We keep getting asked for a really small digital hobby servo, and we don't have one. The buyers fly indoor models that run on a single lithium cell, and a few build toys and small grippers. I want a servo in the 2 g class that moves a control surface quickly and takes a jam without dying. Plan for 300,000 a year. It's a cheap product that people buy in fours, so cost matters a lot. It only has to live indoors, in ordinary room damp.

On 4.2 V it should stall at 34 mN m, work all day at 7.4 mN m (75 g on a 10 mm horn), and do 60 degrees in 0.075 s. That speed has to hold down to 3.7 V. Travel is 180 degrees for pulses of 500 to 2500 µs. The receivers can spare 0.4 A for a stalled servo. Jams happen, so it must survive a couple of seconds stalled. People also twist the horn past its travel by hand, and that mustn't wreck the position sensing. I'd like no more than 1 degree of free play at the horn.

Keep it under 3 g with the plug but without the lead wire, and inside 26 mm over the mounting ears, 9.5 mm wide and 22 mm high including the output. It screws down through two holes 19.5 mm apart, with screws up to 1.6 mm. Customers have their own horns: 28-tooth spline, 3.9 mm across, with a centre screw that wants a 1.2 mm pilot. The lead is 150 mm long and ends in a three-way plug at 2.54 mm pitch for 0.64 mm square pins. How and where it all gets made is up to you.

## Design

## What one cell and 0.4 A allow

The output needs 34 mN m stalled, and 7.4 mN m at 800 deg/s (133 rpm). The supply sets the motor. With an 11.3 ohm winding and 0.9 ohm allowed for bridge and wires, the stall current is 4.2 / 12.2 = 0.344 A. At 0.74 mN m/A, less no-load friction, that gives 0.244 mN m.

I assume 90% efficiency per mesh. Five meshes at 242:1 then give 0.244 × 242 × 0.59 = 34.8 mN m. The working load takes 85 mA. At 3.7 V that leaves 2.66 V of back-EMF, about 34,000 rpm, or 850 deg/s at the output. At 4.2 V it is 1,010. The controller paces the output to 950: at 800, 60 degrees would take the whole 0.075 s and leave nothing for starting and stopping.

The gearing multiplies rotor inertia by 242², so the rotor must be light. A coreless one of 0.12 g at about 1.4 mm radius appears as 1.4 × 10⁻⁵ kg m² at the horn. A steady stall torque would bring it to 950 deg/s in about 7 ms; the torque falls with speed, so it takes somewhat longer. The motor is 4 × 8 mm and wound to order.

## Getting 242:1 between two screws

The mounting holes leave 19.5 − 1.8 = 17.7 mm for the body's length.

| Choice | Alternative | Why it loses |
|---|---|---|
| Five meshes | Four, at 3.94:1 each | Nine teeth of module 0.25 then drive 35, 8.75 mm at the pitch circle alone; a 9.5 mm case with 0.6 walls has 8.3 inside |
| Gears stacked on four axes | One axis per gear | The centres alone add up to 3.1 + 4.19 + 3 × 4.15 = 19.7 mm |
| Motor upright under a deck | Motor lying down | Needs a right-angle first mesh at 38,000 rpm |
| Polyamide gears | Brass | About 240 mm³ of gears weigh 2.0 g instead of 0.3, and the servo passes 4 g |
| Sensor on the output shaft | Sensor on a faster gear | The last mesh's play would lie outside the control loop |

The meshes are 10:31, 12:40, 10:31, 12:34 and 9:24. Gears 2 and 4 share the centre pin. Gear 3 runs loose under the output gear. The case comes to 16 × 8.2 mm, and the lead's exit adds 0.95 mm at one end, below the ears.

Height adds up simply. Under the ears are a 0.6 floor, 0.7 of room, the 8 mm motor and a 0.7 deck, 10 mm in all. Gears, cover and spline take 10.7 more.

## Small teeth, large stall

The last two meshes decide the tooth size. Stalled, the last carries 34 / 3 = 11.3 N. On a 2.2 mm face of module 0.25, with a form factor of 0.4, the root would see about 51 MPa. Damp PA6 yields at 45 to 50, so such teeth would bend until the next pair shares the load. A 1.2 mm face would see 94 MPa. The output wheel is therefore 3.0 mm wide, and sees 11.3 / (3.0 × 0.25 × 0.4) = 38 MPa stalled and 8 at the working load. Gear 4's nine-tooth pinion is weaker: its form factor of about 0.33 gives 46 stalled. The fourth mesh, stalled, carries 34 / (2.67 × 0.9 × 3.06) = 4.6 N on module 0.18. A 1.2 mm face would see 53 MPa there; gear 4's wheel is 1.8 mm wide and sees 36. The wider wheels cost 1.4 mm of height.

The last two meshes use a 25 degree pressure angle, which lets a nine-tooth pinion keep its flanks with little profile shift. Backlash is 0.02 to 0.03 mm, a tenth of the module or more, because moulded centres scatter and PA6 swells. Root clearance is largest in the finest meshes, 0.35 modules, so that tips stay clear when centres lie close.

## One shaft for sensor, gear 3 and output

The potentiometer sits under the output. Its 1.1 mm brass shaft is keyed into the output gear by a flat and knurl, and also serves as gear 3's axle. Its bush is the output's close bearing. The 4.0 mm journal has 0.06 of play in the cover, so that cover and bush don't fight. The journal takes side loads.

The shaft floats further than the output gear, so a push on the horn goes through gear 3 to the deck, and a pull goes to the cover.

The potentiometer reads over 200 degrees and turns on without ends. A dog on the output wheel meets the cover at 95 degrees each way, 5 degrees before the reading runs out. With the gear at its lowest, the face is 0.97 × 0.40 mm, and stall torque puts 34 / 2.5 = 13.6 N on it, or 35 MPa. A hand can force it further, and a potentiometer with ends of its own would then break.

## Closing a case with a motor in its corner

Two 1 × 16 mm screws run from the top cover through the middle case into the bottom cover, at the cable end. At the motor end a matching screw axis would lie 2.09 mm from the motor's axis, and the can's radius is 2.0. So that end is held by ribbed pegs pressed into plain holes, two above and two below.

The middle case carries both pins, the motor and the potentiometer, so one moulding sets every gear centre.

## Pieces and how they are made

| Piece | Material | Process | What it asks of the shape |
|---|---|---|---|
| Top cover, middle case, bottom cover | PA6, black | Injection moulding | 0.6 general walls, 0.5° draft outside, split at two flat seams |
| Motor pinion, gears 1 to 4, output gear | PA6, white | Micro injection moulding | Teeth to 0.005, bores and centres to 0.02; gates sunk in wells on gears 1 to 4 |
| Board | FR4 | Etched, assembled, reflowed | Notched round motor and screws |
| Label | PET film | Die cutting | Flat, round corners |
| Pins, 1 × 10 and 0.6 × 4 | Hardened steel | Bought, ground to h6 | Never over size |
| Screws | Steel, nickel plated | Bought | – |
| Motor; potentiometer; plug | Steel and copper; PBT-GF30 and brass; PA6 and phosphor bronze | Bought | – |

At 300,000 a year the tools pay for themselves. Hobbing also doesn't suit gears whose pinion ends against a larger wheel, since the cutter has no run-out.

## Lead and board

The board lies in the bottom cover under the middle case's ribs. Three 0.8 mm cores leave through a notch. A ridge on the middle case's tongue squeezes them by 0.2 mm, and a dab of glue helps. Two wires go to the motor and three to the potentiometer, with loops long enough to solder the board folded out beside the case.

## Building it

1. Press the pinion on the motor and both pins into the deck.
2. Glue in motor and potentiometer from below.
3. Drop in gears 2, 1, 3 and 4, 2 first and 4 last because the wheels overlap, and grease them.
4. Press the output gear home at mid-travel, with an anvil under the potentiometer's shaft, then fit the top cover.
5. Solder the wires and lead, lay in the board, close the case, drive the screws and stick on the label.

The screws and pegs can be undone, but the output gear is pressed on over the others. A worn servo is replaced.

## Check against the brief

| Target | Verdict |
|---|---|
| 26 × 9.5 × 22 mm | Met: 23 × 8.2 × 20.7 |
| Under 3 g with plug | 2.7 g by estimate, half of it bought parts, whose weights must be confirmed on samples |
| 34 mN m stalled, 7.4 working | 34.8 calculated at 4.2 V, but 89% per mesh would give 32.9 and call for another motor or ratio. At 7.4 the winding makes only 0.08 W; mesh efficiency and a full day's wear to be tested |
| 60° in 0.075 s down to 3.7 V | **Missed slightly under the working load at 3.7 V:** it runs at 850 deg/s there, and from rest it comes a few ms late. Without load, as servos are rated, the motor can give 52,000 × 6 / 242 × 3.7 / 4.2 = 1,136 at 3.7 V, so the pace of 950 deg/s holds and leaves 75 − 63 = 12 ms to start and stop, to be timed |
| 180° travel | Met in the mechanism: ±90°, stops at ±95°; the controller's program spreads 500 to 2500 µs over it, 0.09° to the microsecond |
| 0.4 A stalled | To be measured on sample motors: by calculation 0.344 A plus under 0.02 for the controller at the nominal winding, but a winding 10% low in resistance would use up nearly all the margin |
| 1° free play | **Missed.** The teeth alone give 0.77°; with all bearing play taken up I estimate 2.85°. Question for the buyer: is about 3° acceptable, or is 1° worth a spring between horn and model that loads the gears one way? The case has no room for one. To outweigh the working load it must take at least 7.4 mN m, which leaves about 27 stalled at best and costs speed |
| Seconds of stall | Not shown: by calculation gear 4's pinion sees 46 MPa, where damp PA6 yields at 45 to 50. The last mesh must be strengthened, then tested; the controller cuts the drive after 2 s |
| Horn forced by hand | To be tested. The stops are sized for stall torque only, and yield at 34 × 45 / 35 = 44 mN m, 4.4 N on a 10 mm horn. A harder twist damages them, but the potentiometer has no ends to break, and only its wiper's friction loads the key on its shaft. A hand easily exceeds 4.4 N, so the stops need larger faces |
| Horn, mounting holes, lead, plug | Met: 28 teeth, 3.9 across, 1.2 pilot; 1.8 holes 19.5 apart; three sockets at 2.54 for 0.64 pins. The lead is 150 from board to crimps, so about 143 lies free; it must grow by 7 if the buyer counts from the case |
| Indoor use, room damp | To be tested; case and gears are both PA6 and swell alike, and there are no seals |
| Low cost | Not costed; prices for motor, potentiometer and micro-moulded gears are needed before release |

The free play is the price of fits that don't bind in moulded PA6. The controller sees the output's position and corrects for play, but a fluttering surface will still move within it.

At 46 MPa, gear 4's stalled pinion has nothing sure in hand before damp PA6 yields, and shocks are worse. The controller cuts the drive after 2 s without movement: 1.34 W for 2 s could warm the rotor by nearly 60 K. There is no brake, so position is held by motor current and gear friction. The gears need micro-moulding tolerances, and the motor is no catalogue item; both work against the low price.

Four points are open, and the model that follows has no cure for them:

- Free play: the buyer's answer is needed before tools are cut.
- Speed under the working load at 3.7 V: a gear ratio more than 2% lower would take the stall torque under 34 mN m, so the buyer must say whether a few ms late will do.
- Stalled pinion: a last mesh 3.6 mm wide would bring it to 38 MPa, and the height limit leaves 1.3 mm.
- Forced horn: the larger stops aren't drawn yet.

design.py (build123d, millimetres) builds the pieces and their assembly, and ends with product, the parts list, where each made piece names the folder of its shop programs. Its other words: bodies: what moves as one, the first standing still; joins: how the copies of a body hold; joints: a tree, each at 0 in the pose drawn; stops: copies that meet at the end of a range; couples: gears, screws, belts and cables; cables: drawn only; order: each copy with the way it comes from, and how far; show: about six seconds of the product at work; yearly: how many are made in a year; spec: the ratings, loads, sizes and flows of such a product; drives: what moves each axis; tools: tool points with their payload.

FILE: design.py
"""Sub-micro digital servo, 2 g class: coreless motor, 242:1 spur train, potentiometer and controller in a three-part case."""
import math
from collections import namedtuple

from build123d import *


# Case. Heights of top cover, middle case and gears count from the deck, which is the upper seam.
case_l, case_w, corner_r = 16, 8.2, 0.6
edge_r, small_r, seam_break = 0.15, 0.08, 0.06
wall, draft_angle = 0.6, 0.5
bottom_h, middle_h = 3.9, 6.1
deck_z = bottom_h + middle_h
inner_l, inner_w = case_l - 2 * wall, case_w - 2 * wall
lead_in = 0.15
gap, lip_play = 0.1, 0.05  # between pieces that stand still, and on each side of a locating lip
knurl_pitch, knurl_depth, knurl_press = 0.3, 0.08, 0.1  # straight ribs that bite into a plain hole

# Gear train, from the motor on
# Tips are long and roots fully rounded, so that the teeth stay in mesh with all play taken up. A stall is a load for seconds only.
# Backlash is measured square to the flanks; each mesh has a tenth of its module or more, for the moulding's scatter and for damp.
# Root clearance is in modules: the finest teeth have the most, so that their tips stay clear when the centres lie close
Mesh = namedtuple("Mesh", "module pinion wheel centres pressure_angle pinion_shift pinion_d wheel_d backlash root_clearance")
stack_centres = 4.15
meshes = [Mesh(0.15, 10, 31, 3.1, 20, 0.5, 1.94, 4.85, 0.03, 0.35),
          Mesh(0.16, 12, 40, 4.19, 20, 0.4, 2.38, 6.66, 0.03, 0.35),
          Mesh(0.2, 10, 31, stack_centres, 20, 0.4, 2.54, 6.56, 0.02, 0.25),
          Mesh(0.18, 12, 34, stack_centres, 25, 0.18, 2.6, 6.46, 0.02, 0.18),
          Mesh(0.25, 9, 24, stack_centres, 25, 0.23, 2.85, 6.48, 0.025, 0.18)]


def step(start, length, angle):
    return (start[0] + length * math.cos(math.radians(angle)), start[1] + length * math.sin(math.radians(angle)))


# Axes, in plan: each lies one centre distance from the last
first_pin_angle, motor_angle = 163.5, 247
output_at = (case_l / 2 - case_w / 2, 0)
centre_at = step(output_at, stack_centres, 180)
first_at = step(centre_at, meshes[1].centres, first_pin_angle)
motor_at = step(first_at, meshes[0].centres, motor_angle)

# Gears: wheel width, pinion height, and where each stands above the deck.
# They are micro-mouldings: teeth are held to 0.005, and bores, journal and centres to 0.02.
# The potentiometer's bush is the output's only close bearing; the journal has room to follow it in the top cover, and takes the side loads.
# Case and gears are of one polyamide and swell alike in damp air, so teeth and journal keep their play.
end_float, running_play, journal_play = 0.15, 0.04, 0.06  # teeth and axles run in silicone grease
fast_play = 0.025  # gears 1 and 2 have the finest teeth, which bear less play
bush_play = 0.01  # in the bearings of the bought motor and potentiometer
pad_h, first_pad_d, centre_pad_d = 0.1, 1.6, 1.8  # thrust pads
wheel_gap = 0.2  # between wheels that overlap, more than their end float
gate_r, gate_well_d, gate_floor_d, gate_well_depth = 1.4, 0.9, 0.6, 0.3  # each wheel's gate scar lies sunk in a well
gear3_gate_r = 2.1  # outside the crescent that gear 3 runs on
gear1_wheel, gear2_wheel, gear3_wheel, gear4_wheel = 0.7, 0.7, 0.7, 1.8
gear1_pinion = gear2_wheel + wheel_gap
gear2_pinion = gear3_wheel + 2 * wheel_gap
gear3_pinion = wheel_gap + gear4_wheel + end_float
gear4_pinion = 3.4
gear1_top = pad_h + gear1_pinion + gear1_wheel
gear3_z = pad_h + gear2_wheel + wheel_gap
gear3_top = gear3_z + gear3_wheel + gear3_pinion
gear4_z = pad_h + gear2_wheel + gear2_pinion
output_z = gear3_top + end_float / 2
pinion_z, pinion_h, collar_d, collar_h = 0.3, 1.8, 2, 0.3

# Output gear. The spline takes the standard 28-tooth, 3.9 horn.
# A push on the horn lands it on gear 3 and the deck, a pull on the top cover, each after half the end float.
output_wheel, journal_d = 3, 4
spline_teeth, spline_d, spline_root_d, spline_top_d, spline_h, spline_r = 28, 3.9, 3.6, 3.75, 2.6, 0.4
horn_hole_d, horn_hole_depth = 1.2, 3
coring_d, coring_hub_d, coring_depth = 4, 2.4, 1
key_depth = 1.9  # the socket's floor stops on the end of the potentiometer's shaft

# End stops: a dog on the output wheel runs in a track in the top cover, and meets its ends 5 degrees before the potentiometer's reading
# runs out. The potentiometer itself turns without ends, so a horn forced past the stops doesn't break it
travel, stop_angle = 90, 95
dog_r, dog_h, dog_angle, dog_play = 3, 0.55, 30, 0.05
output_ceiling = output_z + output_wheel + end_float / 2
track_r, track_top = dog_r + dog_play, output_ceiling + dog_h

# Top cover
roof_h, roof_chamfer, roof_blend = 4.7, 0.9, 0.8
tower_h, tower_r, lobe_r, tower_blend = 7.9, 4.2, 2.3, 0.6
ring_d, ring_h = 5.7, 0.15
spline_z = tower_h + ring_h + 0.05
boss_x, boss_l, boss_w, cover_h = -0.78, 2.9, 2.1, 8.5
dimple_x, dimple_d, dimple_depth = -1.4, 1.2, 0.15
ear_t, ear_span, ear_shoulder, ear_corner_r, ear_hole_d, ear_pitch = 0.7, 23, 19.8, 0.5, 1.8, 19.5
recess_size, recess_r, recess_z = 2, 1, 7.3
output_room_d, pinion_room_d, gear1_room_d = 6.7, 3.2, 5.1
keeper_d = 1.2  # post that keeps gear 1 on its pin
label_l, label_w, label_t, label_r, label_x = 3.9, 7.4, 0.1, 0.5, -4.8

# Screws, pegs and pins
screw_x, screw_y, screw_d, screw_l, screw_pitch = 7, 3.1, 1, 16, 0.32
thread_l = 4
head_d, head_h, head_r = 1.8, 0.6, 0.25
cross_l, cross_w, cross_depth = 1.3, 0.3, 0.45
screw_hole_d, pilot_d, pilot_depth, column_r = 1.1, 0.8, 3.5, 1
screws_at = [(screw_x, side * screw_y) for side in (-1, 1)]
peg_x, peg_d, peg_h, peg_hole_depth, peg_column_r = -7.1, 0.8, 0.9, 2.8, 0.85
pegs_at = [(peg_x, side * screw_y) for side in (-1, 1)]
centre_pin_d, centre_pin_l, centre_pin_top = 1, 10, 8
first_pin_d, first_pin_l = 0.6, 4
# Both pins are ground to h6, never over size, so that the gears keep the play in their bores.
pin_press, pin_end_room = 0.02, 0.25  # each pin is pressed to its height; deck and cover keep it captive if the fit slackens
pin_play = 0.005  # the centre pin stands still in the top cover, and locates it
pin_holes = [(centre_at, centre_pin_d, centre_pin_l - centre_pin_top + pin_end_room),  # place, pin, depth under the deck's face
             (first_at, first_pin_d, first_pin_l - gear1_top + pin_end_room)]

# Middle case
deck_t = 0.7
lip_h, lip_t, lip_x = 0.5, 0.6, 2.5
seat_d, seat_bore, gear2_room_d = 3.4, 2.2, 7  # crescent that carries gear 3
pot_tie_l = 4.4
rib_xs, rib_w = (-3.3, 5.7), 0.8  # ribs that locate the bottom cover and keep the board down
glue_gap, pilot_play = 0.04, 0.02  # motor and potentiometer are centred by their noses in the deck, and glued by their bodies

# The bottom cover's motor end is held as the top cover's is, by two ribbed pegs pressed into bosses
low_pegs_at = [(peg_x, y) for y in (0.8, screw_y)]
low_peg_h, low_boss_r = 1.6, 0.75

# Cable channel: two cheeks on the bottom cover, and a tongue on the middle case that clamps the lead between them
channel_out, channel_w, channel_r, tongue_w, cap_h = 0.7, 4, 0.25, 2.6, 0.4
bead_out, bead_h, cheek_foot_r = 0.25, 0.5, 0.2
lead_squeeze = 0.2  # a quarter of the ribbon's thickness
bottom_r = 0.3

# Coreless motor, 4 x 8. Its nose ends in the deck's hole, clear of the gate scar under the pinion
motor_d, motor_l, nose_d, nose_h, motor_shaft_d = 4, 8, 2.1, 0.6, 0.6
can_wall, end_cap_h, magnet_d, coil_wall, air_gap = 0.4, 1, 2.3, 0.35, 0.05  # the can carries the magnet's whole flux
winding_ohms = 11.3  # bridge, lead and wires are in series with it
tab_l, tab_w, tab_t, tab_pitch, tab_z = 0.4, 0.4, 0.15, 1, 0.5
motor_knurl_l = 1.3

# Potentiometer
pot_d, pot_flats, pot_h, pot_bush_d = 6, 5.6, 2.5, 1.8
pot_shaft_d, pot_key, wiper_d, wiper_t = 1.1, 0.9, 4, 0.6
pot_end_play = 0.4  # its sprung wiper follows the shaft, which floats further than the output gear and so carries no thrust
pot_key_h = output_z + key_depth - gear3_top
lug_y, lug_pitch, lug_w, lug_t, lug_h = -1.8, 1.1, 0.6, 0.2, 0.8

# Board and its wire pads
board_t, board_r = 0.8, 0.5
board_top = wall + board_t
board_x0, board_x1 = peg_x + low_boss_r + gap, inner_l / 2 - gap
lead_pads = [(6.15, y) for y in (-0.85, 0, 0.85)]  # ground, supply, signal
pot_pads = [(x, 2.58) for x in (1.85, 2.95, 4.05)]  # supply, wiper, ground
motor_pads = [(-4.4, 2.4), (-4.4, 1.45)]

# Lead and its JR-type plug: three sockets at 2.54 for 0.64 square pins
core_d, wire_d, lead_length = 0.8, 0.3, 150
lead_z, tongue_z = board_top + core_d / 2, board_top + core_d
plug_l, plug_w, plug_t, plug_pitch, plug_chamfer, plug_tail, plug_step = 14, 7.9, 2.6, 2.54, 0.6, 5, 0.1
socket_size, socket_l, barrel_l, pin_size, plug_front = 1.6, 7, 4, 0.64, 1

LOW = (Align.CENTER, Align.CENTER, Align.MIN)
HIGH = (Align.CENTER, Align.CENTER, Align.MAX)


def level(z):
    return Plane.XY.offset(z)


def edges_at(shape, z, select=Select.ALL):
    return shape.edges(select).filter_by_position(Axis.Z, z - 1e-4, z + 1e-4).filter_by(lambda e: e.bounding_box().size.Z < 1e-4)


def drafted(sketch, height):
    """A sketch extruded up or down, its sides leaning in by the mould's draft."""
    z = sketch.faces()[0].center().Z
    with BuildPart() as prism:
        extrude(sketch, amount=abs(height), dir=(0, 0, math.copysign(1, height)))
        sides = prism.faces().filter_by(lambda f: abs(f.normal_at().Z) < 0.5)
        draft(sides, Plane((0, 0, z), z_dir=(0, 0, math.copysign(1, height))), draft_angle)
    return prism.part


def bore(d, depth, mouth=lead_in):
    """A hole that runs up from z = 0, with a lead-in at its mouth."""
    with BuildPart() as hole:
        Cylinder(d / 2, depth, align=LOW)
        Cone(d / 2 + mouth, d / 2, mouth, align=LOW)
    return hole.part


def corner_columns(places, radius):
    """Plan of columns that fill corners of the case, round toward its middle."""
    with BuildSketch() as plan:
        with Locations(*[(x + math.copysign(2, x), y + math.copysign(2, y)) for x, y in places]):
            RectangleRounded(4 + 2 * radius, 4 + 2 * radius, radius)
    return plan.sketch


def knurl(d, length):
    """A straight knurl that stands on z = 0, d over its ribs, and tapers at its end."""
    ribs = round(math.pi * d / knurl_pitch)
    with BuildPart() as knurled:
        with BuildSketch():
            Polygon(*[step((0, 0), d / 2 - k % 2 * knurl_depth, 180 * k / ribs) for k in range(2 * ribs)], align=None)
        extrude(amount=length)
        with BuildSketch(Plane.XZ):
            Polygon((d / 2 - lead_in, length), (d / 2 + lead_in, length - 2 * lead_in), (d / 2 + lead_in, length), align=None)
        revolve(axis=Axis.Z, mode=Mode.SUBTRACT)
    return knurled.part


def sector(radius, angle):
    """A sector of a circle, symmetric about +x."""
    with BuildSketch() as plan:
        with BuildLine():
            arc = CenterArc((0, 0), radius, -angle / 2, angle)
            Polyline(arc @ 1, (0, 0), arc @ 0)
        make_face()
    return plan.sketch


def involute(angle):
    return math.tan(angle) - angle


def teeth_outline(mesh, teeth, shift, tip_d, mate_d):
    """Involute teeth, the first on +x. Each root is one arc, tangent to both flanks, that clears the tips of the mate."""
    angle = math.radians(mesh.pressure_angle)
    base_r = mesh.module * teeth / 2 * math.cos(angle)
    root_r = mesh.centres - mate_d / 2 - mesh.root_clearance * mesh.module

    def roll(r):
        return math.acos(min(1, base_r / r))

    def half_tooth(r):
        return (math.pi / 2 + 2 * shift * math.tan(angle)) / teeth + involute(angle) - involute(roll(r))

    def flank(r, side, tooth=0):
        return step((0, 0), r, 360 * tooth / teeth + side * math.degrees(half_tooth(r)))

    foot_r = root_r  # where the root's arc leaves the flank
    for _ in range(30):
        half_gap = math.pi / teeth - half_tooth(foot_r)
        lean = half_gap + roll(foot_r)
        bottom_r = foot_r * (math.cos(half_gap) - math.sin(half_gap) * (1 - math.sin(lean)) / math.cos(lean))
        foot_r += (root_r - bottom_r) / 2
    radii = [base_r / math.cos(roll(foot_r) + (roll(tip_d / 2) - roll(foot_r)) * k / 8) for k in range(9)]
    with BuildLine() as tooth:
        for side in (-1, 1):
            Spline(*[flank(r, side) for r in radii])
            if foot_r < base_r:
                Line(flank(foot_r, side), flank(base_r, side))
        Line(flank(tip_d / 2, -1), flank(tip_d / 2, 1))
        ThreePointArc(flank(foot_r, 1), step((0, 0), root_r, 180 / teeth), flank(foot_r, -1, 1))
    with BuildSketch() as outline:
        make_face([edge.rotate(Axis.Z, 360 * k / teeth) for k in range(teeth) for edge in tooth.edges()])
    return outline.sketch


def wheel_outline(mesh):
    """The wheel's shift is what leaves the mesh its backlash at its centres."""
    angle, teeth = math.radians(mesh.pressure_angle), mesh.pinion + mesh.wheel
    working_angle = math.acos(mesh.module * teeth / 2 * math.cos(angle) / mesh.centres)
    tight_shifts = (involute(working_angle) - involute(angle)) * teeth / (2 * math.tan(angle))
    shift = tight_shifts - mesh.pinion_shift - mesh.backlash / (2 * mesh.module * math.sin(angle))
    return teeth_outline(mesh, mesh.wheel, shift, mesh.wheel_d, mesh.pinion_d)


def pinion_outline(mesh):
    return teeth_outline(mesh, mesh.pinion, mesh.pinion_shift, mesh.pinion_d, mesh.wheel_d)


def compound_gear(driven, wheel_h, driving, pinion_height, axle_d, play=running_play, well_r=gate_r):
    """The wheel of one mesh with the pinion of the next on it; it runs free on its axle."""
    wheel, pinion = wheel_outline(driven), pinion_outline(driving)
    top, tip_r = wheel_h + pinion_height, driving.pinion_d / 2
    with BuildPart() as gear:
        extrude(wheel, amount=wheel_h, dir=(0, 0, 1))
        extrude(pinion, amount=top, dir=(0, 0, 1))
        with BuildSketch(Plane.XZ):  # the pinion's tips are chamfered to slide into mesh
            Polygon((tip_r - lead_in, top), (tip_r + lead_in, top - 2 * lead_in), (tip_r + lead_in, top), align=None)
        revolve(axis=Axis.Z, mode=Mode.SUBTRACT)
        add(bore(axle_d + play, top), mode=Mode.SUBTRACT)
        with Locations((well_r, 0, 0)):
            Cone(gate_well_d / 2, gate_floor_d / 2, gate_well_depth, align=LOW, mode=Mode.SUBTRACT)
    return gear.part


def make_motor_pinion():
    outline = pinion_outline(meshes[0])
    with BuildPart() as pinion:
        extrude(outline, amount=pinion_h, dir=(0, 0, 1))
        Cylinder(collar_d / 2, collar_h, align=LOW)
        add(bore(motor_shaft_d - pin_press, pinion_h, lead_in / 3), mode=Mode.SUBTRACT)
    return pinion.part


def make_gear_1():
    return compound_gear(meshes[0], gear1_wheel, meshes[1], gear1_pinion, first_pin_d, fast_play)


def make_gear_2():
    return compound_gear(meshes[1], gear2_wheel, meshes[2], gear2_pinion, centre_pin_d, fast_play)


def make_gear_3():
    return compound_gear(meshes[2], gear3_wheel, meshes[3], gear3_pinion, pot_shaft_d, well_r=gear3_gate_r)


def make_gear_4():
    return compound_gear(meshes[3], gear4_wheel, meshes[4], gear4_pinion, centre_pin_d)


def key_flat():
    """What the flat takes off the end of the potentiometer's shaft."""
    with BuildSketch() as flat:
        with Locations((pot_key - pot_shaft_d / 2, 0)):
            Rectangle(pot_shaft_d, 2 * pot_shaft_d, align=(Align.MIN, Align.CENTER))
    return flat.sketch


def make_output_gear():
    wheel, dog, flat = wheel_outline(meshes[-1]), sector(dog_r, dog_angle), key_flat()
    journal_top = spline_z - output_z
    top = journal_top + spline_h
    with BuildPart() as gear:
        extrude(wheel, amount=output_wheel, dir=(0, 0, 1))
        extrude(dog, amount=output_wheel + dog_h, dir=(0, 0, 1))  # it stands on three teeth that never mesh
        Cylinder(journal_d / 2, journal_top, align=LOW)
        chamfer(edges_at(gear, journal_top), (journal_d - spline_d) / 3)
        with BuildPart(level(journal_top)) as spline:
            Cone(spline_d / 2, spline_top_d / 2, spline_h, align=LOW)
            fillet(edges_at(spline, top), spline_r)
            with BuildSketch(level(journal_top)):
                with PolarLocations(spline_root_d / 2, spline_teeth):  # 90 degree serrations
                    depth = (journal_d - spline_root_d) / 2
                    Polygon((0, 0), (depth, -depth), (depth, depth), align=None)
            extrude(amount=spline_h, mode=Mode.SUBTRACT)
        with Locations((0, 0, top)):  # pilot for the horn screw
            CounterSinkHole(horn_hole_d / 2, horn_hole_d / 2 + lead_in, horn_hole_depth, 90)
        with BuildSketch():  # socket for the potentiometer's shaft
            Circle((pot_shaft_d - knurl_press) / 2)
            add(flat, mode=Mode.SUBTRACT)
        extrude(amount=key_depth, mode=Mode.SUBTRACT)
        mouth_r, throat_r = pot_shaft_d / 2 + lead_in, pot_key - (pot_shaft_d + knurl_press) / 2
        Cone(mouth_r, throat_r, mouth_r - throat_r, align=LOW, mode=Mode.SUBTRACT)
        with BuildSketch():
            Circle(coring_d / 2)
            Circle(coring_hub_d / 2, mode=Mode.SUBTRACT)
        extrude(amount=coring_depth, mode=Mode.SUBTRACT)
    return gear.part


def root_blend(upright, z, x_end=case_l):
    """The blend round an upright's foot on a level face at z; it stops short of the rounded side edges."""
    with BuildPart() as blend:
        add(upright)
        Box(2 * case_l, 2 * case_w, z, align=LOW)
        fillet(edges_at(blend, z).filter_by(lambda e: abs(e.center().X) < case_l - 1 and abs(e.center().Y) < case_w - 1), edge_r)
        with Locations((x_end, 0, z)):
            Box(2 * case_l, case_w - 3 * edge_r, 2 * edge_r, align=(Align.MAX, Align.CENTER, Align.MIN), mode=Mode.INTERSECT)
    return blend.part


def cover_skin():
    """The top cover's outside: low roof, tower with its lobe, and ears."""
    with BuildSketch() as case_plan:
        RectangleRounded(case_l, case_w, corner_r)
    with BuildSketch() as low_plan:
        add(case_plan.sketch)
        with Locations(output_at):
            Rectangle(case_l, 2 * case_w, align=(Align.MIN, Align.CENTER), mode=Mode.SUBTRACT)
    with BuildSketch() as tower_plan:
        with Locations(output_at):
            Circle(tower_r)
            Rectangle(case_l, 2 * case_w, align=(Align.MIN, Align.CENTER))
        with Locations(centre_at):
            Circle(lobe_r)
        RectangleRounded(case_l, case_w, corner_r, mode=Mode.INTERSECT)
        offset(amount=tower_blend)
        offset(amount=-tower_blend)
        fillet(tower_plan.vertices().filter_by_position(Axis.X, output_at[0] - 1.5, output_at[0] - 0.5), tower_r - 1)
    with BuildSketch() as ear_plan:
        with BuildLine():
            for end in (-1, 1):
                ThreePointArc((end * ear_shoulder / 2, -case_w / 2), (end * ear_span / 2, 0), (end * ear_shoulder / 2, case_w / 2))
                Line((-ear_shoulder / 2, end * case_w / 2), (ear_shoulder / 2, end * case_w / 2))
        make_face()
        fillet(ear_plan.vertices(), ear_corner_r)
    low_body, tower_body, ear_body = drafted(low_plan.sketch, roof_h), drafted(tower_plan.sketch, tower_h), drafted(ear_plan.sketch, ear_t)
    with BuildPart() as low:
        add(low_body)
        with BuildSketch(Plane.XZ):
            Polygon((-case_l / 2, roof_h - roof_chamfer), (-case_l / 2 + roof_chamfer, roof_h), (-case_l / 2, roof_h), align=None)
        extrude(amount=case_w, both=True, mode=Mode.SUBTRACT)
        fillet(edges_at(low, roof_h).sort_by(Axis.X)[0], roof_blend)
        roof_edges = low.edges().filter_by(lambda e: e.bounding_box().min.Z > roof_h / 2 and e.center().X < 0)
        fillet(roof_edges.filter_by(lambda e: abs(e.center().Y) > corner_r or e.center().Z < roof_h - roof_chamfer / 2), edge_r)
    with BuildPart() as tower:
        add(tower_body)
        with BuildSketch(level(recess_z)):  # recesses for the screw heads
            with Locations(*[(case_l / 2, side * case_w / 2) for side in (-1, 1)]):
                RectangleRounded(2 * recess_size, 2 * recess_size, recess_r)
        extrude(amount=cover_h, mode=Mode.SUBTRACT)
        fillet(edges_at(tower, tower_h), edge_r)
        rims = edges_at(tower, recess_z).filter_by(lambda e: e.center().X > case_l / 2 - corner_r / 2 or abs(e.center().Y) > (case_w - corner_r) / 2)
        fillet(rims, small_r)
    with BuildPart() as ears:
        add(ear_body)
        fillet(edges_at(ears, ear_t), edge_r)
    with BuildPart() as skin:
        add(low.part)
        add(tower.part)
        add(ears.part)
        add(root_blend(drafted(case_plan.sketch, 2 * ear_t), ear_t))
        add(root_blend(tower_body, roof_h, output_at[0]))
    return skin.part


def make_top_cover():
    skin = cover_skin()
    screw_columns, peg_columns = corner_columns(screws_at, column_r), corner_columns(pegs_at, peg_column_r)
    with BuildSketch() as room_plan:
        Rectangle(inner_l, inner_w)
        add(screw_columns, mode=Mode.SUBTRACT)
        add(peg_columns, mode=Mode.SUBTRACT)
    ceiling = roof_h - wall
    pinion_ceiling = gear4_z + gear4_wheel + gear4_pinion + end_float
    room, track = drafted(room_plan.sketch, ceiling), sector(track_r, 2 * stop_angle + dog_angle)
    with BuildPart() as gear_room:
        add(room)
        with BuildSketch(Plane.XZ):
            Polygon((-inner_l / 2, ceiling - roof_chamfer / 2), (-inner_l / 2 + roof_chamfer / 2, ceiling), (-inner_l / 2, ceiling), align=None)
        extrude(amount=case_w, both=True, mode=Mode.SUBTRACT)
        with Locations(first_at):
            Cylinder(gear1_room_d / 2, gear1_top + wheel_gap, align=LOW)
        with Locations((*first_at, gear1_top + end_float)):
            Cylinder(keeper_d / 2, ceiling, align=LOW, mode=Mode.SUBTRACT)
        with Locations(output_at):
            Cylinder(output_room_d / 2, output_ceiling, align=LOW)
        with BuildSketch():  # the dog's track, whose ends are the stops
            with Locations(output_at):
                add(track)
        extrude(amount=track_top)
        with Locations(centre_at):
            Cylinder(pinion_room_d / 2, pinion_ceiling, align=LOW)
    with BuildPart() as cover:
        add(skin)
        with Locations((*output_at, tower_h)):
            Cylinder(ring_d / 2, ring_h, align=LOW)
        fillet(edges_at(cover, tower_h + ring_h), small_r)
        with BuildSketch(level(tower_h - edge_r)):  # boss that caps the centre pin
            with Locations((boss_x, 0)):
                SlotOverall(boss_l, boss_w)
        extrude(amount=cover_h - tower_h + edge_r)
        fillet(edges_at(cover, tower_h, Select.LAST), small_r)
        fillet(edges_at(cover, cover_h), edge_r)
        with Locations((dimple_x, 0, cover_h)):
            Cone(dimple_d / 2 - dimple_depth, dimple_d / 2, dimple_depth, align=HIGH, mode=Mode.SUBTRACT)
        add(gear_room.part, mode=Mode.SUBTRACT)
        with Locations((*output_at, output_ceiling)):
            add(bore(journal_d + journal_play, cover_h - output_ceiling, lead_in / 2), mode=Mode.SUBTRACT)
        with Locations((*centre_at, pinion_ceiling)):
            add(bore(centre_pin_d + pin_play, centre_pin_top - pinion_ceiling, lead_in / 2), mode=Mode.SUBTRACT)
        with Locations(*screws_at):
            Cylinder(screw_hole_d / 2, recess_z, align=LOW, mode=Mode.SUBTRACT)
        with Locations(*pegs_at):
            add(bore(peg_d - knurl_press, peg_hole_depth, lead_in / 2), mode=Mode.SUBTRACT)
        with GridLocations(ear_pitch, 0, 2, 1):
            Cylinder(ear_hole_d / 2, ear_t, align=LOW, mode=Mode.SUBTRACT)
    return cover.part


def rib_plan():
    with BuildSketch() as ribs:
        with Locations(*[(x, side * (inner_w - wall) / 2) for x in rib_xs for side in (-1, 1)]):
            Rectangle(rib_w, wall)
    return ribs.sketch


def peg_bosses(radius):
    """Plan of what stands round the lower pegs, each tied to the end wall."""
    with BuildSketch() as plan:
        with Locations(*low_pegs_at):
            Circle(radius)
            Rectangle(wall, 2 * radius, align=(Align.MAX, Align.CENTER))
        add(corner_columns(low_pegs_at[-1:], radius))
    return plan.sketch


def gear_room_plan(inset):
    """The top cover's inside at the cable end, drawn in by an inset."""
    columns = corner_columns(screws_at, column_r + inset)
    with BuildSketch() as plan:
        Rectangle(inner_l - 2 * inset, inner_w - 2 * inset)
        add(columns, mode=Mode.SUBTRACT)
    return plan.sketch


def make_middle_case():
    pot_floor, foot_z = -deck_t - pot_h, board_top + 2 * gap
    screw_columns, sleeve, ribs = corner_columns(screws_at, column_r), corner_columns([motor_at], motor_d / 2 + wall), rib_plan()
    peg_ribs, peg, low_peg = peg_bosses(peg_d / 2 + gap / 2), knurl(peg_d, peg_h), knurl(peg_d, low_peg_h)
    lip_outside, lip_inside = gear_room_plan(lip_play), gear_room_plan(lip_play + lip_t)
    with BuildSketch(level(-middle_h)) as plan:
        RectangleRounded(case_l, case_w, corner_r)
    with BuildSketch(level(-middle_h)) as room_plan:
        RectangleRounded(inner_l, inner_w, corner_r / 2)
        for solid in (screw_columns, sleeve, ribs, peg_ribs):
            add(solid, mode=Mode.SUBTRACT)
    outside, room = drafted(plan.sketch, middle_h), drafted(room_plan.sketch, middle_h - deck_t)
    with BuildPart() as hollow:
        add(room)
        with BuildSketch(level(pot_floor)):  # wall round the potentiometer, tied to the case
            with Locations(output_at):
                Circle(pot_d / 2 + wall)
                Rectangle(pot_tie_l, case_w)
                Rectangle(case_l, case_w, align=(Align.MIN, Align.CENTER))
        extrude(amount=pot_h, mode=Mode.SUBTRACT)
        for at, d, depth in pin_holes:
            with Locations(at):
                Cylinder(d / 2 + wall, depth + wall, align=HIGH, mode=Mode.SUBTRACT)
    with BuildPart() as feet:  # the ribs run on into the bottom cover, and end short of its screw columns
        with BuildSketch(level(-middle_h)):
            add(ribs)
            with Locations((screw_x - column_r - gap, 0)):
                Rectangle(case_l, inner_w - 2 * lip_play, align=(Align.MAX, Align.CENTER), mode=Mode.INTERSECT)
        extrude(amount=foot_z - bottom_h)
        chamfer(edges_at(feet, foot_z - deck_z), lead_in)
    with BuildPart() as cap:
        with BuildSketch(Plane.YZ.offset(case_l / 2 - wall / 2)) as face:
            with Locations((0, -middle_h)):
                Rectangle(channel_w, cap_h, align=(Align.CENTER, Align.MIN))
            fillet(face.vertices().group_by(Axis.Y)[-1], cap_h - 0.05)
        extrude(amount=channel_out + wall / 2)
        with BuildSketch(level(-middle_h)):
            RectangleRounded(case_l + 2 * channel_out, channel_w, channel_r)
        extrude(amount=cap_h, mode=Mode.INTERSECT)
    with BuildPart() as case:
        add(outside)
        chamfer(edges_at(case, 0), seam_break)
        add(hollow.part, mode=Mode.SUBTRACT)
        add(feet.part)
        add(cap.part)
        with Locations((inner_l / 2, 0, -middle_h)):  # tongue
            Box(wall + channel_out, tongue_w, bottom_h - tongue_z, align=(Align.MIN, Align.CENTER, Align.MAX))
        with BuildSketch(Plane.XZ):  # ridge that grips the lead
            with Locations(((case_l - wall) / 2, tongue_z - deck_z)):
                Trapezoid(wall, lead_squeeze, 60, rotation=180, align=(Align.CENTER, Align.MIN))
        extrude(amount=tongue_w / 2, both=True)
        with BuildSketch(Plane.XZ) as bead:  # bead across the tongue's end, over the lead
            with Locations((case_l / 2 + channel_out, tongue_z - deck_z)):
                Rectangle(bead_out, bead_h, align=Align.MIN)
            fillet(bead.vertices().group_by(Axis.X)[-1].sort_by(Axis.Y)[-1], cheek_foot_r)
        extrude(amount=tongue_w / 2, both=True)
        with BuildSketch():  # lip that locates the top cover; it runs round the screw columns
            add(lip_outside)
            add(lip_inside, mode=Mode.SUBTRACT)
            with Locations((lip_x, 0)):
                Rectangle(case_l, case_w, align=(Align.MIN, Align.CENTER), mode=Mode.INTERSECT)
        extrude(amount=lip_h)
        chamfer(edges_at(case, lip_h), lead_in)
        with Locations(*pegs_at):  # pegs that hold the top cover's motor end
            add(peg)
        with Locations(*[Location((*at, -middle_h), (180, 0, 0)) for at in low_pegs_at]):
            add(low_peg)
        with BuildSketch():
            with Locations(output_at):
                Circle(seat_d / 2)
                Circle(seat_bore / 2, mode=Mode.SUBTRACT)
            with Locations(centre_at):
                Circle(gear2_room_d / 2, mode=Mode.SUBTRACT)
        extrude(amount=gear3_z)
        with BuildSketch():  # relief for the gate scar of gear 2
            with Locations(centre_at):
                Circle(gate_r + gate_well_d / 2)
                Circle(centre_pad_d / 2, mode=Mode.SUBTRACT)
        extrude(amount=pad_h - wheel_gap, mode=Mode.SUBTRACT)
        for at, d in ((centre_at, centre_pad_d), (first_at, first_pad_d)):
            with Locations(at):
                Cylinder(d / 2, pad_h, align=LOW)
        for at, d, depth in pin_holes:
            with Locations((*at, pad_h)):
                CounterSinkHole((d - pin_press) / 2, d / 2 + lead_in / 2, pad_h + depth, 60)
        with BuildSketch(level(pot_floor)):  # the flats key the potentiometer
            with Locations(output_at):
                Circle((pot_d + glue_gap) / 2)
                Rectangle(2 * pot_d, pot_flats + glue_gap, mode=Mode.INTERSECT)
        extrude(amount=pot_h, mode=Mode.SUBTRACT)
        with Locations((*motor_at, -middle_h)):
            add(bore(motor_d + glue_gap, middle_h - deck_t, lead_in / 2), mode=Mode.SUBTRACT)
        for at, d in ((motor_at, nose_d), (output_at, pot_bush_d)):
            with Locations((*at, -deck_t)):
                add(bore(d + pilot_play, deck_t), mode=Mode.SUBTRACT)
        with Locations(*screws_at):
            Cylinder(screw_hole_d / 2, middle_h, align=HIGH, mode=Mode.SUBTRACT)
    return case.part


def make_bottom_cover():
    screw_columns, bosses = corner_columns(screws_at, column_r), peg_bosses(low_boss_r)
    with BuildSketch(level(bottom_h)) as plan:
        RectangleRounded(case_l, case_w, corner_r)
    with BuildSketch(level(bottom_h)) as cheek_plan:
        with Locations((case_l / 2, 0)):
            RectangleRounded(2 * channel_out, channel_w, channel_r)
    with BuildSketch(level(bottom_h)) as room_plan:
        RectangleRounded(inner_l, inner_w, corner_r / 2)
        with Locations(motor_at):
            Circle(motor_d / 2 + gap)
        add(screw_columns, mode=Mode.SUBTRACT)
        add(bosses, mode=Mode.SUBTRACT)
    outside, cheeks, room = drafted(plan.sketch, -bottom_h), drafted(cheek_plan.sketch, -bottom_h), drafted(room_plan.sketch, wall - bottom_h)
    with BuildPart() as channel:
        add(cheeks)
        fillet(edges_at(channel, 0), cheek_foot_r)
    with BuildPart() as cover:
        add(outside)
        fillet(edges_at(cover, 0), bottom_r)
        chamfer(edges_at(cover, bottom_h), seam_break)
        add(channel.part)
        add(room, mode=Mode.SUBTRACT)
        with Locations(*[Location((*at, bottom_h), (180, 0, 0)) for at in low_pegs_at]):
            add(bore(peg_d - knurl_press, peg_hole_depth, lead_in / 2), mode=Mode.SUBTRACT)
        with Locations((case_l / 2, 0, 0)):  # channel between the cheeks
            Box(channel_out, tongue_w + 2 * gap, bottom_h, align=(Align.MIN, Align.CENTER, Align.MIN), mode=Mode.SUBTRACT)
        with Locations((case_l / 2, 0, board_top)):  # notch for lead and tongue
            Box(4 * wall, tongue_w + 2 * gap, bottom_h, align=LOW, mode=Mode.SUBTRACT)
        with Locations(*[(*at, bottom_h) for at in screws_at]):
            CounterSinkHole(pilot_d / 2, screw_hole_d / 2, pilot_depth, 60)
    return cover.part


def make_board():
    notches = [corner_columns(screws_at, column_r + gap), corner_columns([motor_at], motor_d / 2 + gap)]
    with BuildPart() as board:
        with BuildSketch():
            with Locations(((board_x0 + board_x1) / 2, 0)):
                RectangleRounded(board_x1 - board_x0, inner_w - 2 * gap, board_r)
            for notch in notches:
                add(notch, mode=Mode.SUBTRACT)
        extrude(amount=board_t)
    return board.part


def make_label():
    with BuildPart() as label:
        with BuildSketch():
            RectangleRounded(label_l, label_w, label_r)
        extrude(amount=label_t)
    return label.part


def make_pin(d, length):
    with BuildPart() as pin:
        Cylinder(d / 2, length, align=LOW)
        chamfer(pin.edges().filter_by(GeomType.CIRCLE), d / 10)
    return pin.part


def make_case_screw():
    with BuildPart() as screw:
        Cylinder(head_d / 2, head_h, align=LOW)
        fillet(edges_at(screw, head_h), head_r)
        for plane in (Plane.XZ, Plane.YZ):  # cross recess
            with BuildSketch(plane):
                Polygon((-cross_l / 2, head_h), (-cross_w, head_h - cross_depth), (cross_w, head_h - cross_depth), (cross_l / 2, head_h), align=None)
            extrude(amount=cross_w / 2, both=True, mode=Mode.SUBTRACT)
        with Locations((0, 0, head_h)):
            Cone(cross_w / 2, cross_l / 3, cross_depth, align=HIGH, mode=Mode.SUBTRACT)
        Cylinder(screw_d / 2, screw_l, align=HIGH)
        chamfer(edges_at(screw, -screw_l), screw_d / 5)
    return screw.part


def make_motor():
    """Can, nose bearing, fixed magnet, and end cap with two solder tabs; z = 0 is the can's front face."""
    with BuildPart() as motor:
        Cylinder(motor_d / 2, motor_l, align=HIGH)
        Cylinder(nose_d / 2, nose_h, align=LOW)
        chamfer(edges_at(motor, 0).sort_by(SortBy.RADIUS)[-1:] + edges_at(motor, nose_h), lead_in)
        with Locations((0, 0, -can_wall)):
            Cylinder(motor_d / 2 - can_wall, motor_l - end_cap_h - can_wall, align=HIGH, mode=Mode.SUBTRACT)
        Cylinder(magnet_d / 2, motor_l - 2 * end_cap_h, align=HIGH)
        with Locations((0, 0, nose_h)):
            Cylinder((motor_shaft_d + bush_play) / 2, nose_h + motor_l - end_cap_h / 2, align=HIGH, mode=Mode.SUBTRACT)
        with Locations(*[(motor_d / 2, side * tab_pitch / 2, tab_z - motor_l) for side in (-1, 1)]):
            Box(tab_l + can_wall / 2, tab_w, tab_t)
    return motor.part


def make_motor_rotor():
    """Shaft with a knurled end, commutator disc and self-supporting coil."""
    foot_z, knurl_z = end_cap_h / 2 + gap - motor_l, deck_t + pinion_z + pinion_h - gap - motor_knurl_l
    disc_z = end_cap_h + 2 * gap - motor_l
    coil_r = magnet_d / 2 + air_gap
    with BuildPart() as rotor:
        with Locations((0, 0, disc_z)):
            Cylinder(coil_r + coil_wall, motor_l - 2 * end_cap_h, align=LOW)
        with Locations((0, 0, disc_z + 2 * coil_wall)):
            Cylinder(coil_r, motor_l, align=LOW, mode=Mode.SUBTRACT)
        with Locations((0, 0, foot_z)):
            Cylinder(motor_shaft_d / 2, knurl_z - foot_z, align=LOW)
        with Locations((0, 0, knurl_z)):
            add(knurl(motor_shaft_d - pin_press + knurl_press, motor_knurl_l))
    return rotor.part


def make_potentiometer():
    """Housing with bush and three solder lugs; z = 0 is the face that lies under the deck."""
    with BuildPart() as pot:
        with BuildSketch():
            Circle(pot_d / 2)
            Rectangle(2 * pot_d, pot_flats, mode=Mode.INTERSECT)
        extrude(amount=-pot_h)
        Cylinder(pot_bush_d / 2, deck_t, align=LOW)
        chamfer(edges_at(pot, deck_t) + edges_at(pot, 0).filter_by(lambda e: e.center().length > pot_bush_d), lead_in)
        with Locations((0, 0, -pot_h / 2)):
            Cylinder(wiper_d / 2 + gap, wiper_t + pot_end_play, mode=Mode.SUBTRACT)
            Cylinder((pot_shaft_d + bush_play) / 2, pot_h + deck_t, align=LOW, mode=Mode.SUBTRACT)
            Cylinder((pot_shaft_d + gap) / 2, pot_h, align=HIGH, mode=Mode.SUBTRACT)
        with Locations((0, lug_y, -pot_h)):
            with GridLocations(lug_pitch, 0, 3, 1):
                Box(lug_w, lug_t, lug_h, align=HIGH)
    return pot.part


def make_potentiometer_shaft():
    """Wiper carrier and shaft; the shaft is the axle of gear 3, and its knurled, flatted end is keyed in the output gear.
    Its tail lies open in the housing's back, for an anvil."""
    flat = key_flat()
    with BuildPart() as key:
        add(knurl(pot_shaft_d, pot_key_h))
        extrude(flat, amount=pot_key_h, dir=(0, 0, 1), mode=Mode.SUBTRACT)
    with BuildPart() as shaft:
        with Locations((0, 0, -pot_h)):
            Cylinder(pot_shaft_d / 2, pot_h + deck_t + gear3_top, align=LOW)
        with Locations((0, 0, -pot_h / 2)):
            Cylinder(wiper_d / 2, wiper_t)
        with Locations((0, 0, deck_t + gear3_top)):
            add(key.part)
    return shaft.part


def make_plug():
    """Wires enter at x = 0; two chamfered edges key it in the receiver."""
    with BuildPart() as plug:
        Box(plug_l, plug_w, plug_t, align=(Align.MIN, Align.CENTER, Align.CENTER))
        chamfer(plug.edges().filter_by(Axis.X).group_by(Axis.Z)[0], plug_chamfer)
        with Locations((0, 0, plug_t / 2)):
            Box(2 * plug_tail, plug_w, 2 * plug_step, mode=Mode.SUBTRACT)
        with GridLocations(0, plug_pitch, 1, 3):
            Box(2 * (plug_l - plug_front), socket_size, socket_size, mode=Mode.SUBTRACT)
            Box(2 * plug_l, pin_size + 0.2, pin_size + 0.2, mode=Mode.SUBTRACT)
        with Locations((plug_l - plug_front - socket_l, 0, -plug_t / 2)):  # windows over the latches
            with GridLocations(0, plug_pitch, 1, 3):
                Box(barrel_l, socket_size / 2, plug_t / 2, mode=Mode.SUBTRACT)
    return plug.part


def make_socket():
    """Box contact with a crimp barrel behind it, which ends at x = 0."""
    with BuildPart() as socket:
        with BuildSketch(Plane.YZ):
            Circle(core_d / 2 + 0.2)
            Circle(core_d / 2, mode=Mode.SUBTRACT)
        extrude(amount=barrel_l)
        with BuildSketch(Plane.YZ.offset(barrel_l)):
            Rectangle(socket_size, socket_size)
            Rectangle(pin_size, pin_size, mode=Mode.SUBTRACT)
        extrude(amount=socket_l)
    return socket.part


def tooth_phases():
    """How far each gear, from the motor pinion to the output, is turned so that its teeth lie in the next one's gaps."""
    axes, turns = [motor_at, first_at, centre_at, output_at, centre_at, output_at], [0]
    for mesh, pinion, wheel in reversed(list(zip(meshes, axes, axes[1:]))):
        line = math.degrees(math.atan2(pinion[1] - wheel[1], pinion[0] - wheel[0]))
        turns.insert(0, (line + 180 + 180 / mesh.pinion + (line - turns[0]) * mesh.wheel / mesh.pinion) % (360 / mesh.pinion))
    return turns


# The lead turns out of the channel and lies in a hank behind the case
exit_x, hank_x, hank_r, hank_turns, tail_r = case_l / 2 + channel_out, 2.3, 3.3, 3, 4.4
plug_at = (hank_x, 4 * hank_r + 2 * tail_r, plug_t / 2)
socket_x = plug_l - plug_front - socket_l - barrel_l


def lead_core(side):
    """Stations of one core of the ribbon: -1 ground, 0 supply, 1 signal."""
    pad, crimp = lead_pads[side + 1], socket_x + barrel_l / 2
    bends = math.pi * (hank_r * (2 * hank_turns + 2) + tail_r)
    run = (lead_length - bends - 2 * exit_x + pad[0] + hank_x - crimp) / (2 * hank_turns + 2)
    left, right = hank_r - side * core_d, hank_r + side * core_d
    floor, layer = core_d / 2, core_d + 0.1
    # a leg: length of a straight or radius of a bend, turn in degrees, height at its end
    legs = [(exit_x - pad[0], 0, lead_z), (left, 180, floor), (exit_x - hank_x, 0, floor)]
    for k in range(hank_turns + 1):
        z = floor + k * layer
        legs += [(run, 0, z), (right, -180, z), (run, 0, z), (right, -180, z + layer)]
    fan = tail_r - side * (core_d + plug_pitch) / 2
    legs[-1:] = [(fan, 45, z), (fan, 135, plug_at[2]), (crimp, 0, plug_at[2])]
    at, heading, z = (pad[0], side * core_d), 0, lead_z
    stations = [["case", [*at, z], [1, 0, 0]]]
    for size, turn, z_end in legs:
        count = max(1, abs(turn) // 45)
        length = size * math.radians(abs(turn)) if turn else size
        chord = 2 * size * math.sin(math.radians(abs(turn) / count / 2)) if turn else size
        for k in range(1, count + 1):
            at, heading, t = step(at, chord, heading + turn / count / 2), heading + turn / count, k / count
            slope = (z_end - z) * 6 * t * (1 - t) / length
            stations.append(["case", [*at, z + (z_end - z) * t * t * (3 - 2 * t)], [*step((0, 0), 1, heading), slope]])
        z = z_end
    return stations


# The inner wires lie in loops, long enough to solder them with the board folded out beside the case
wire_bend_r, loop_low, loop_high, loop_step, motor_rise_x, motor_fall_x = 1.1, 2.7, 6.3, 0.8, -2.2, -3.2


def inner_wire(*corners):
    """Stations of a wire that runs from corner to corner, with round bends."""
    with BuildLine() as way:
        FilletPolyline(*corners, radius=wire_bend_r)
    wire = way.wire()
    count = math.ceil(2 * wire.length / wire_bend_r)
    return [["case", list(wire @ (k / count)), list(wire % (k / count))] for k in range(count + 1)]


def pot_wire(k):
    lug, pad = (output_at[0] + (k - 1) * lug_pitch, lug_y), pot_pads[k]
    middle = [(a + b) / 2 for a, b in zip(lug, pad)]
    return inner_wire((*lug, deck_z - deck_t - pot_h - lug_h), (*lug, loop_low), (*middle, loop_low), (*middle, loop_high),
                      (*pad, loop_high), (*pad, board_top))

def motor_wire(k):
    tab = (motor_at[0] + motor_d / 2 + tab_l / 2, motor_at[1] + (k - 0.5) * tab_pitch, deck_z - deck_t - motor_l + tab_z + (tab_t + wire_d) / 2)
    pad = (*motor_pads[k], board_top + wire_d / 2)
    rise, fall, top = (motor_rise_x, tab[1]), (motor_fall_x, pad[1]), loop_high - k * loop_step
    return inner_wire(tab, (*rise, tab[2] + wire_d), (*rise, top), (*fall, top), (*fall, pad[2]), pad)


if __name__ == "__main__":
    pinion_turn, gear1_turn, gear2_turn, gear3_turn, gear4_turn, _ = tooth_phases()
    under_deck = deck_z - deck_t
    screw, socket = make_case_screw(), make_socket()
    plug_place = Location(plug_at, (0, 180, 0))  # seen on its latch windows and pointing away, ground is on the right
    assembly = Compound(children=[
        Location((0, 0, 0)) * make_bottom_cover(),  # Bottom cover-1
        Location((0, 0, deck_z)) * make_middle_case(),  # Middle case-1
        Location((0, 0, deck_z)) * make_top_cover(),  # Top cover-1
        Location((0, 0, wall)) * make_board(),  # Board-1
        Location((*motor_at, under_deck)) * make_motor(),  # Motor-1
        Location((*motor_at, under_deck)) * make_motor_rotor(),  # Motor rotor-1
        Location((*output_at, under_deck)) * make_potentiometer(),  # Potentiometer-1
        Location((*output_at, under_deck)) * make_potentiometer_shaft(),  # Potentiometer shaft-1
        Location((*centre_at, deck_z + centre_pin_top - centre_pin_l)) * make_pin(centre_pin_d, centre_pin_l),  # Centre pin-1
        Location((*first_at, deck_z + gear1_top - first_pin_l)) * make_pin(first_pin_d, first_pin_l),  # First pin-1
        Location((*motor_at, deck_z + pinion_z), (0, 0, pinion_turn)) * make_motor_pinion(),  # Motor pinion-1
        Location((*first_at, deck_z + gear1_top), (180, 0, -gear1_turn)) * make_gear_1(),  # Gear 1-1
        Location((*centre_at, deck_z + pad_h), (0, 0, gear2_turn)) * make_gear_2(),  # Gear 2-1
        Location((*output_at, deck_z + gear3_z), (0, 0, gear3_turn)) * make_gear_3(),  # Gear 3-1
        Location((*centre_at, deck_z + gear4_z), (0, 0, gear4_turn)) * make_gear_4(),  # Gear 4-1
        Location((*output_at, deck_z + output_z)) * make_output_gear(),  # Output gear-1
        *[Location((*at, deck_z + recess_z)) * screw for at in screws_at],  # Case screw
        Location((label_x, 0, deck_z + roof_h)) * make_label(),  # Label-1
        plug_place * make_plug(),  # Plug-1
        *[plug_place * Location((socket_x, side * plug_pitch, 0)) * socket for side in (-1, 0, 1)],  # Socket
    ])

UP, DOWN = [0, 0, 1], [0, 0, -1]
MOTOR = f"coreless DC motor 4 x 8, N42SH, knurled shaft, 4.2 V, {winding_ohms} ohm, 0.74 mN m/A, stall 0.37 A 0.26 mN m, no load 0.015 A 52000 rpm"
POTENTIOMETER = "servo potentiometer 5k linear over 200 degrees, turns without ends, knurled through shaft with flat, 0.4 end play"
PLUG = "JR servo lead plug, 3 crimp sockets at 2.54, DC power and signal, 4.2 V 3 A"
shafts = [("motor", motor_at, "Motor pinion-1"), ("gear 1", first_at, "Gear 1-1"), ("gear 2", centre_at, "Gear 2-1"),
          ("gear 3", output_at, "Gear 3-1"), ("gear 4", centre_at, "Gear 4-1"), ("output", output_at, "Output gear-1")]
spline_top = deck_z + spline_z + spline_h

product = {
    "name": "Sub-micro digital servo",
    "yearly": 300000,
    "pieces": {
        "Bottom cover": {"folder": "bottom_cover", "material": "PA6", "finish": "black plastic"},
        "Middle case": {"folder": "middle_case", "material": "PA6", "finish": "black plastic"},
        "Top cover": {"folder": "top_cover", "material": "PA6", "finish": "black plastic"},
        "Motor pinion": {"folder": "motor_pinion", "material": "PA6", "finish": "white plastic"},
        "Gear 1": {"folder": "gear_1", "material": "PA6", "finish": "white plastic"},
        "Gear 2": {"folder": "gear_2", "material": "PA6", "finish": "white plastic"},
        "Gear 3": {"folder": "gear_3", "material": "PA6", "finish": "white plastic"},
        "Gear 4": {"folder": "gear_4", "material": "PA6", "finish": "white plastic"},
        "Output gear": {"folder": "output_gear", "material": "PA6", "finish": "white plastic"},
        "Board": {"folder": "board", "material": "FR4", "finish": "green plastic"},
        "Label": {"folder": "label", "material": "PET", "finish": "black plastic"},
        "Motor": {"bought": MOTOR, "material": "steel", "finish": "nickel", "grams": 0.4},
        "Motor rotor": {"bought": MOTOR, "material": "copper", "finish": "copper", "grams": 0.12},
        "Potentiometer": {"bought": POTENTIOMETER, "material": "PBT-GF30", "finish": "dark grey plastic", "grams": 0.14},
        "Potentiometer shaft": {"bought": POTENTIOMETER, "material": "brass", "finish": "brass", "grams": 0.09},
        "Centre pin": {"bought": "dowel pin 1 h6 x 10, hardened and ground", "material": "steel", "finish": "steel"},
        "First pin": {"bought": "dowel pin 0.6 h6 x 4, hardened and ground", "material": "steel", "finish": "steel"},
        "Case screw": {"bought": "cross pan head thread-forming screw 1.0 x 16, nickel plated", "material": "steel", "finish": "nickel", "grams": 0.11,
                       "threads": [{"male": True, "d": screw_d, "pitch": -screw_pitch, "from": [0, 0, thread_l - screw_l], "to": [0, 0, -screw_l]}]},
        "Plug": {"bought": PLUG, "material": "PA6", "finish": "black plastic", "grams": 0.2},
        "Socket": {"bought": PLUG, "material": "phosphor bronze", "finish": "gold", "grams": 0.04},
    },
    "bodies": {
        "case": ["Bottom cover-1", "Middle case-1", "Top cover-1"],
        "output": ["Output gear-1", "Potentiometer shaft-1"],
        "gear 4": ["Gear 4-1"], "gear 3": ["Gear 3-1"], "gear 2": ["Gear 2-1"], "gear 1": ["Gear 1-1"],
        "motor": ["Motor rotor-1", "Motor pinion-1"],
    },
    "joins": [
        ["Centre pin-1", "Middle case-1", "press"], ["First pin-1", "Middle case-1", "press"],
        ["Motor pinion-1", "Motor rotor-1", "press"], ["Output gear-1", "Potentiometer shaft-1", "press"],
        ["Motor-1", "Middle case-1", "glue"], ["Potentiometer-1", "Middle case-1", "glue"],
        ["Top cover-1", "Middle case-1", "press"], ["Bottom cover-1", "Middle case-1", "press"],
        ["Label-1", "Top cover-1", "glue"],  # the label is self-adhesive
    ],
    # The controller ends the travel 5 degrees short of the stops, which take the stall torque; a harder hand or knock on the horn damages them.
    # Gear 3 is listed on the case, but its axle is the potentiometer's shaft, which turns with the output
    "joints": [{"name": "output", "type": "hinge", "on": "case", "moves": "output", "at": [*output_at, deck_z + tower_h], "axis": UP, "range": [-travel, travel]},
               *[{"name": name, "type": "hinge", "on": "case", "moves": name, "at": [*at, deck_z + 1], "axis": UP} for name, at, _ in shafts[-2::-1]]],
    "stops": [{"joint": "output", "at": side * stop_angle, "between": ["Output gear-1", "Top cover-1"]} for side in (-1, 1)],
    "couples": [{"follows": fast[0], "drive": slow[0], "ratio": -mesh.wheel / mesh.pinion, "between": [fast[2], slow[2]]}
                for mesh, fast, slow in list(zip(meshes, shafts, shafts[1:]))[::-1]],
    # Winding, bridge and lead limit the torque to 34 mN m at stall; the working load takes 85 mA.
    # Under that load the motor gives 1010 degrees a second, and U1 paces it to 950: 60 degrees in 0.063 s, and 0.012 s to start and stop.
    "drives": [{"joint": "output", "by": ["Motor-1", "Motor rotor-1"], "rated": 0.0074, "peak": 0.034, "speed": 950, "brake": False}],
    # The working load hangs 10 mm off the axis, on a horn that isn't sold with the servo; the tool point is the spline's end
    "tools": [{"on": "Output gear-1", "at": [*output_at, spline_top], "payload_kg": 0.075}],
    # One rail, 3.7 to 4.2 V from the receiver: plug, red and brown cores, J1. It carries under 20 mA at rest and 350 mA at stall.
    # Command: yellow core, J1.3, R1, the controller U1. Without pulses U1 stops driving the motor; there is no brake or stop button.
    # Motor: H-bridge Q1 to Q4 (0.7 A), J3, two wires. Potentiometer: rail and ground from J2.1 and J2.3, wiper to J2.2 and U1's converter.
    # There is no cell or fuse. A stalled motor makes 1.4 W, so U1's program cuts the drive after 2 s without movement
    "cables": [
        *[{"d": core_d, "finish": f"{colour} plastic", "through": lead_core(side)} for side, colour in ((-1, "brown"), (0, "red"), (1, "yellow"))],
        *[{"d": wire_d, "finish": f"{colour} plastic", "through": pot_wire(k)} for k, colour in enumerate(("red", "white", "black"))],
        *[{"d": wire_d, "finish": f"{colour} plastic", "through": motor_wire(k)} for k, colour in enumerate(("red", "blue"))],
    ],
    # The lead, with its plug, and the five wires are soldered to the board before it is laid in, and the lead gets a dab of glue there;
    # the teeth are greased, and the output gear is pressed home at mid-travel, with an anvil under the potentiometer's shaft,
    # while the case is still open below. These are no steps below
    "order": [
        {"group": "motor", "steps": [{"put": ["Motor-1", "Motor rotor-1"]}, {"put": ["Motor pinion-1"], "from": UP, "travel": 4}]},
        {"group": "works", "steps": [
            {"put": ["Middle case-1"]},
            {"put": ["Centre pin-1", "First pin-1"], "from": UP, "travel": 5},
            {"put": ["@motor"], "from": DOWN, "travel": 14},
            {"put": ["Potentiometer-1", "Potentiometer shaft-1"], "from": DOWN, "travel": 16},
            {"put": ["Gear 2-1"], "from": UP, "travel": 9},
            {"put": ["Gear 1-1"], "from": UP, "travel": 9},
            {"put": ["Gear 3-1"], "from": UP, "travel": 9},
            {"put": ["Gear 4-1"], "from": UP, "travel": 9},
            {"put": ["Output gear-1"], "from": UP, "travel": 6},
            {"put": ["Top cover-1"], "from": UP, "travel": 12}]},
        {"put": ["Bottom cover-1"]},
        {"put": ["Board-1"], "from": UP, "travel": 6},
        {"put": ["Plug-1", "Socket-1", "Socket-2", "Socket-3"], "from": UP, "travel": 6},
        {"put": ["@works"], "from": UP, "travel": 6},
        {"put": ["Case screw-1", "Case screw-2"], "from": UP, "travel": 18},
        {"put": ["Label-1"], "from": UP, "travel": 6},
    ],
    "show": [{"move": {"output": travel}, "seconds": 1.2}, {"move": {"output": -travel}, "seconds": 2}, {"move": {"output": 45}, "seconds": 1.2},
             {"move": {"output": -45}, "seconds": 1}, {"move": {"output": 0}, "seconds": 0.6}],
    "spec": {"grams": 2.7, "volts": 4.2, "watts": 1.5, "loads": [{"joint": "output", "newton_metres": 0.034}]},
}
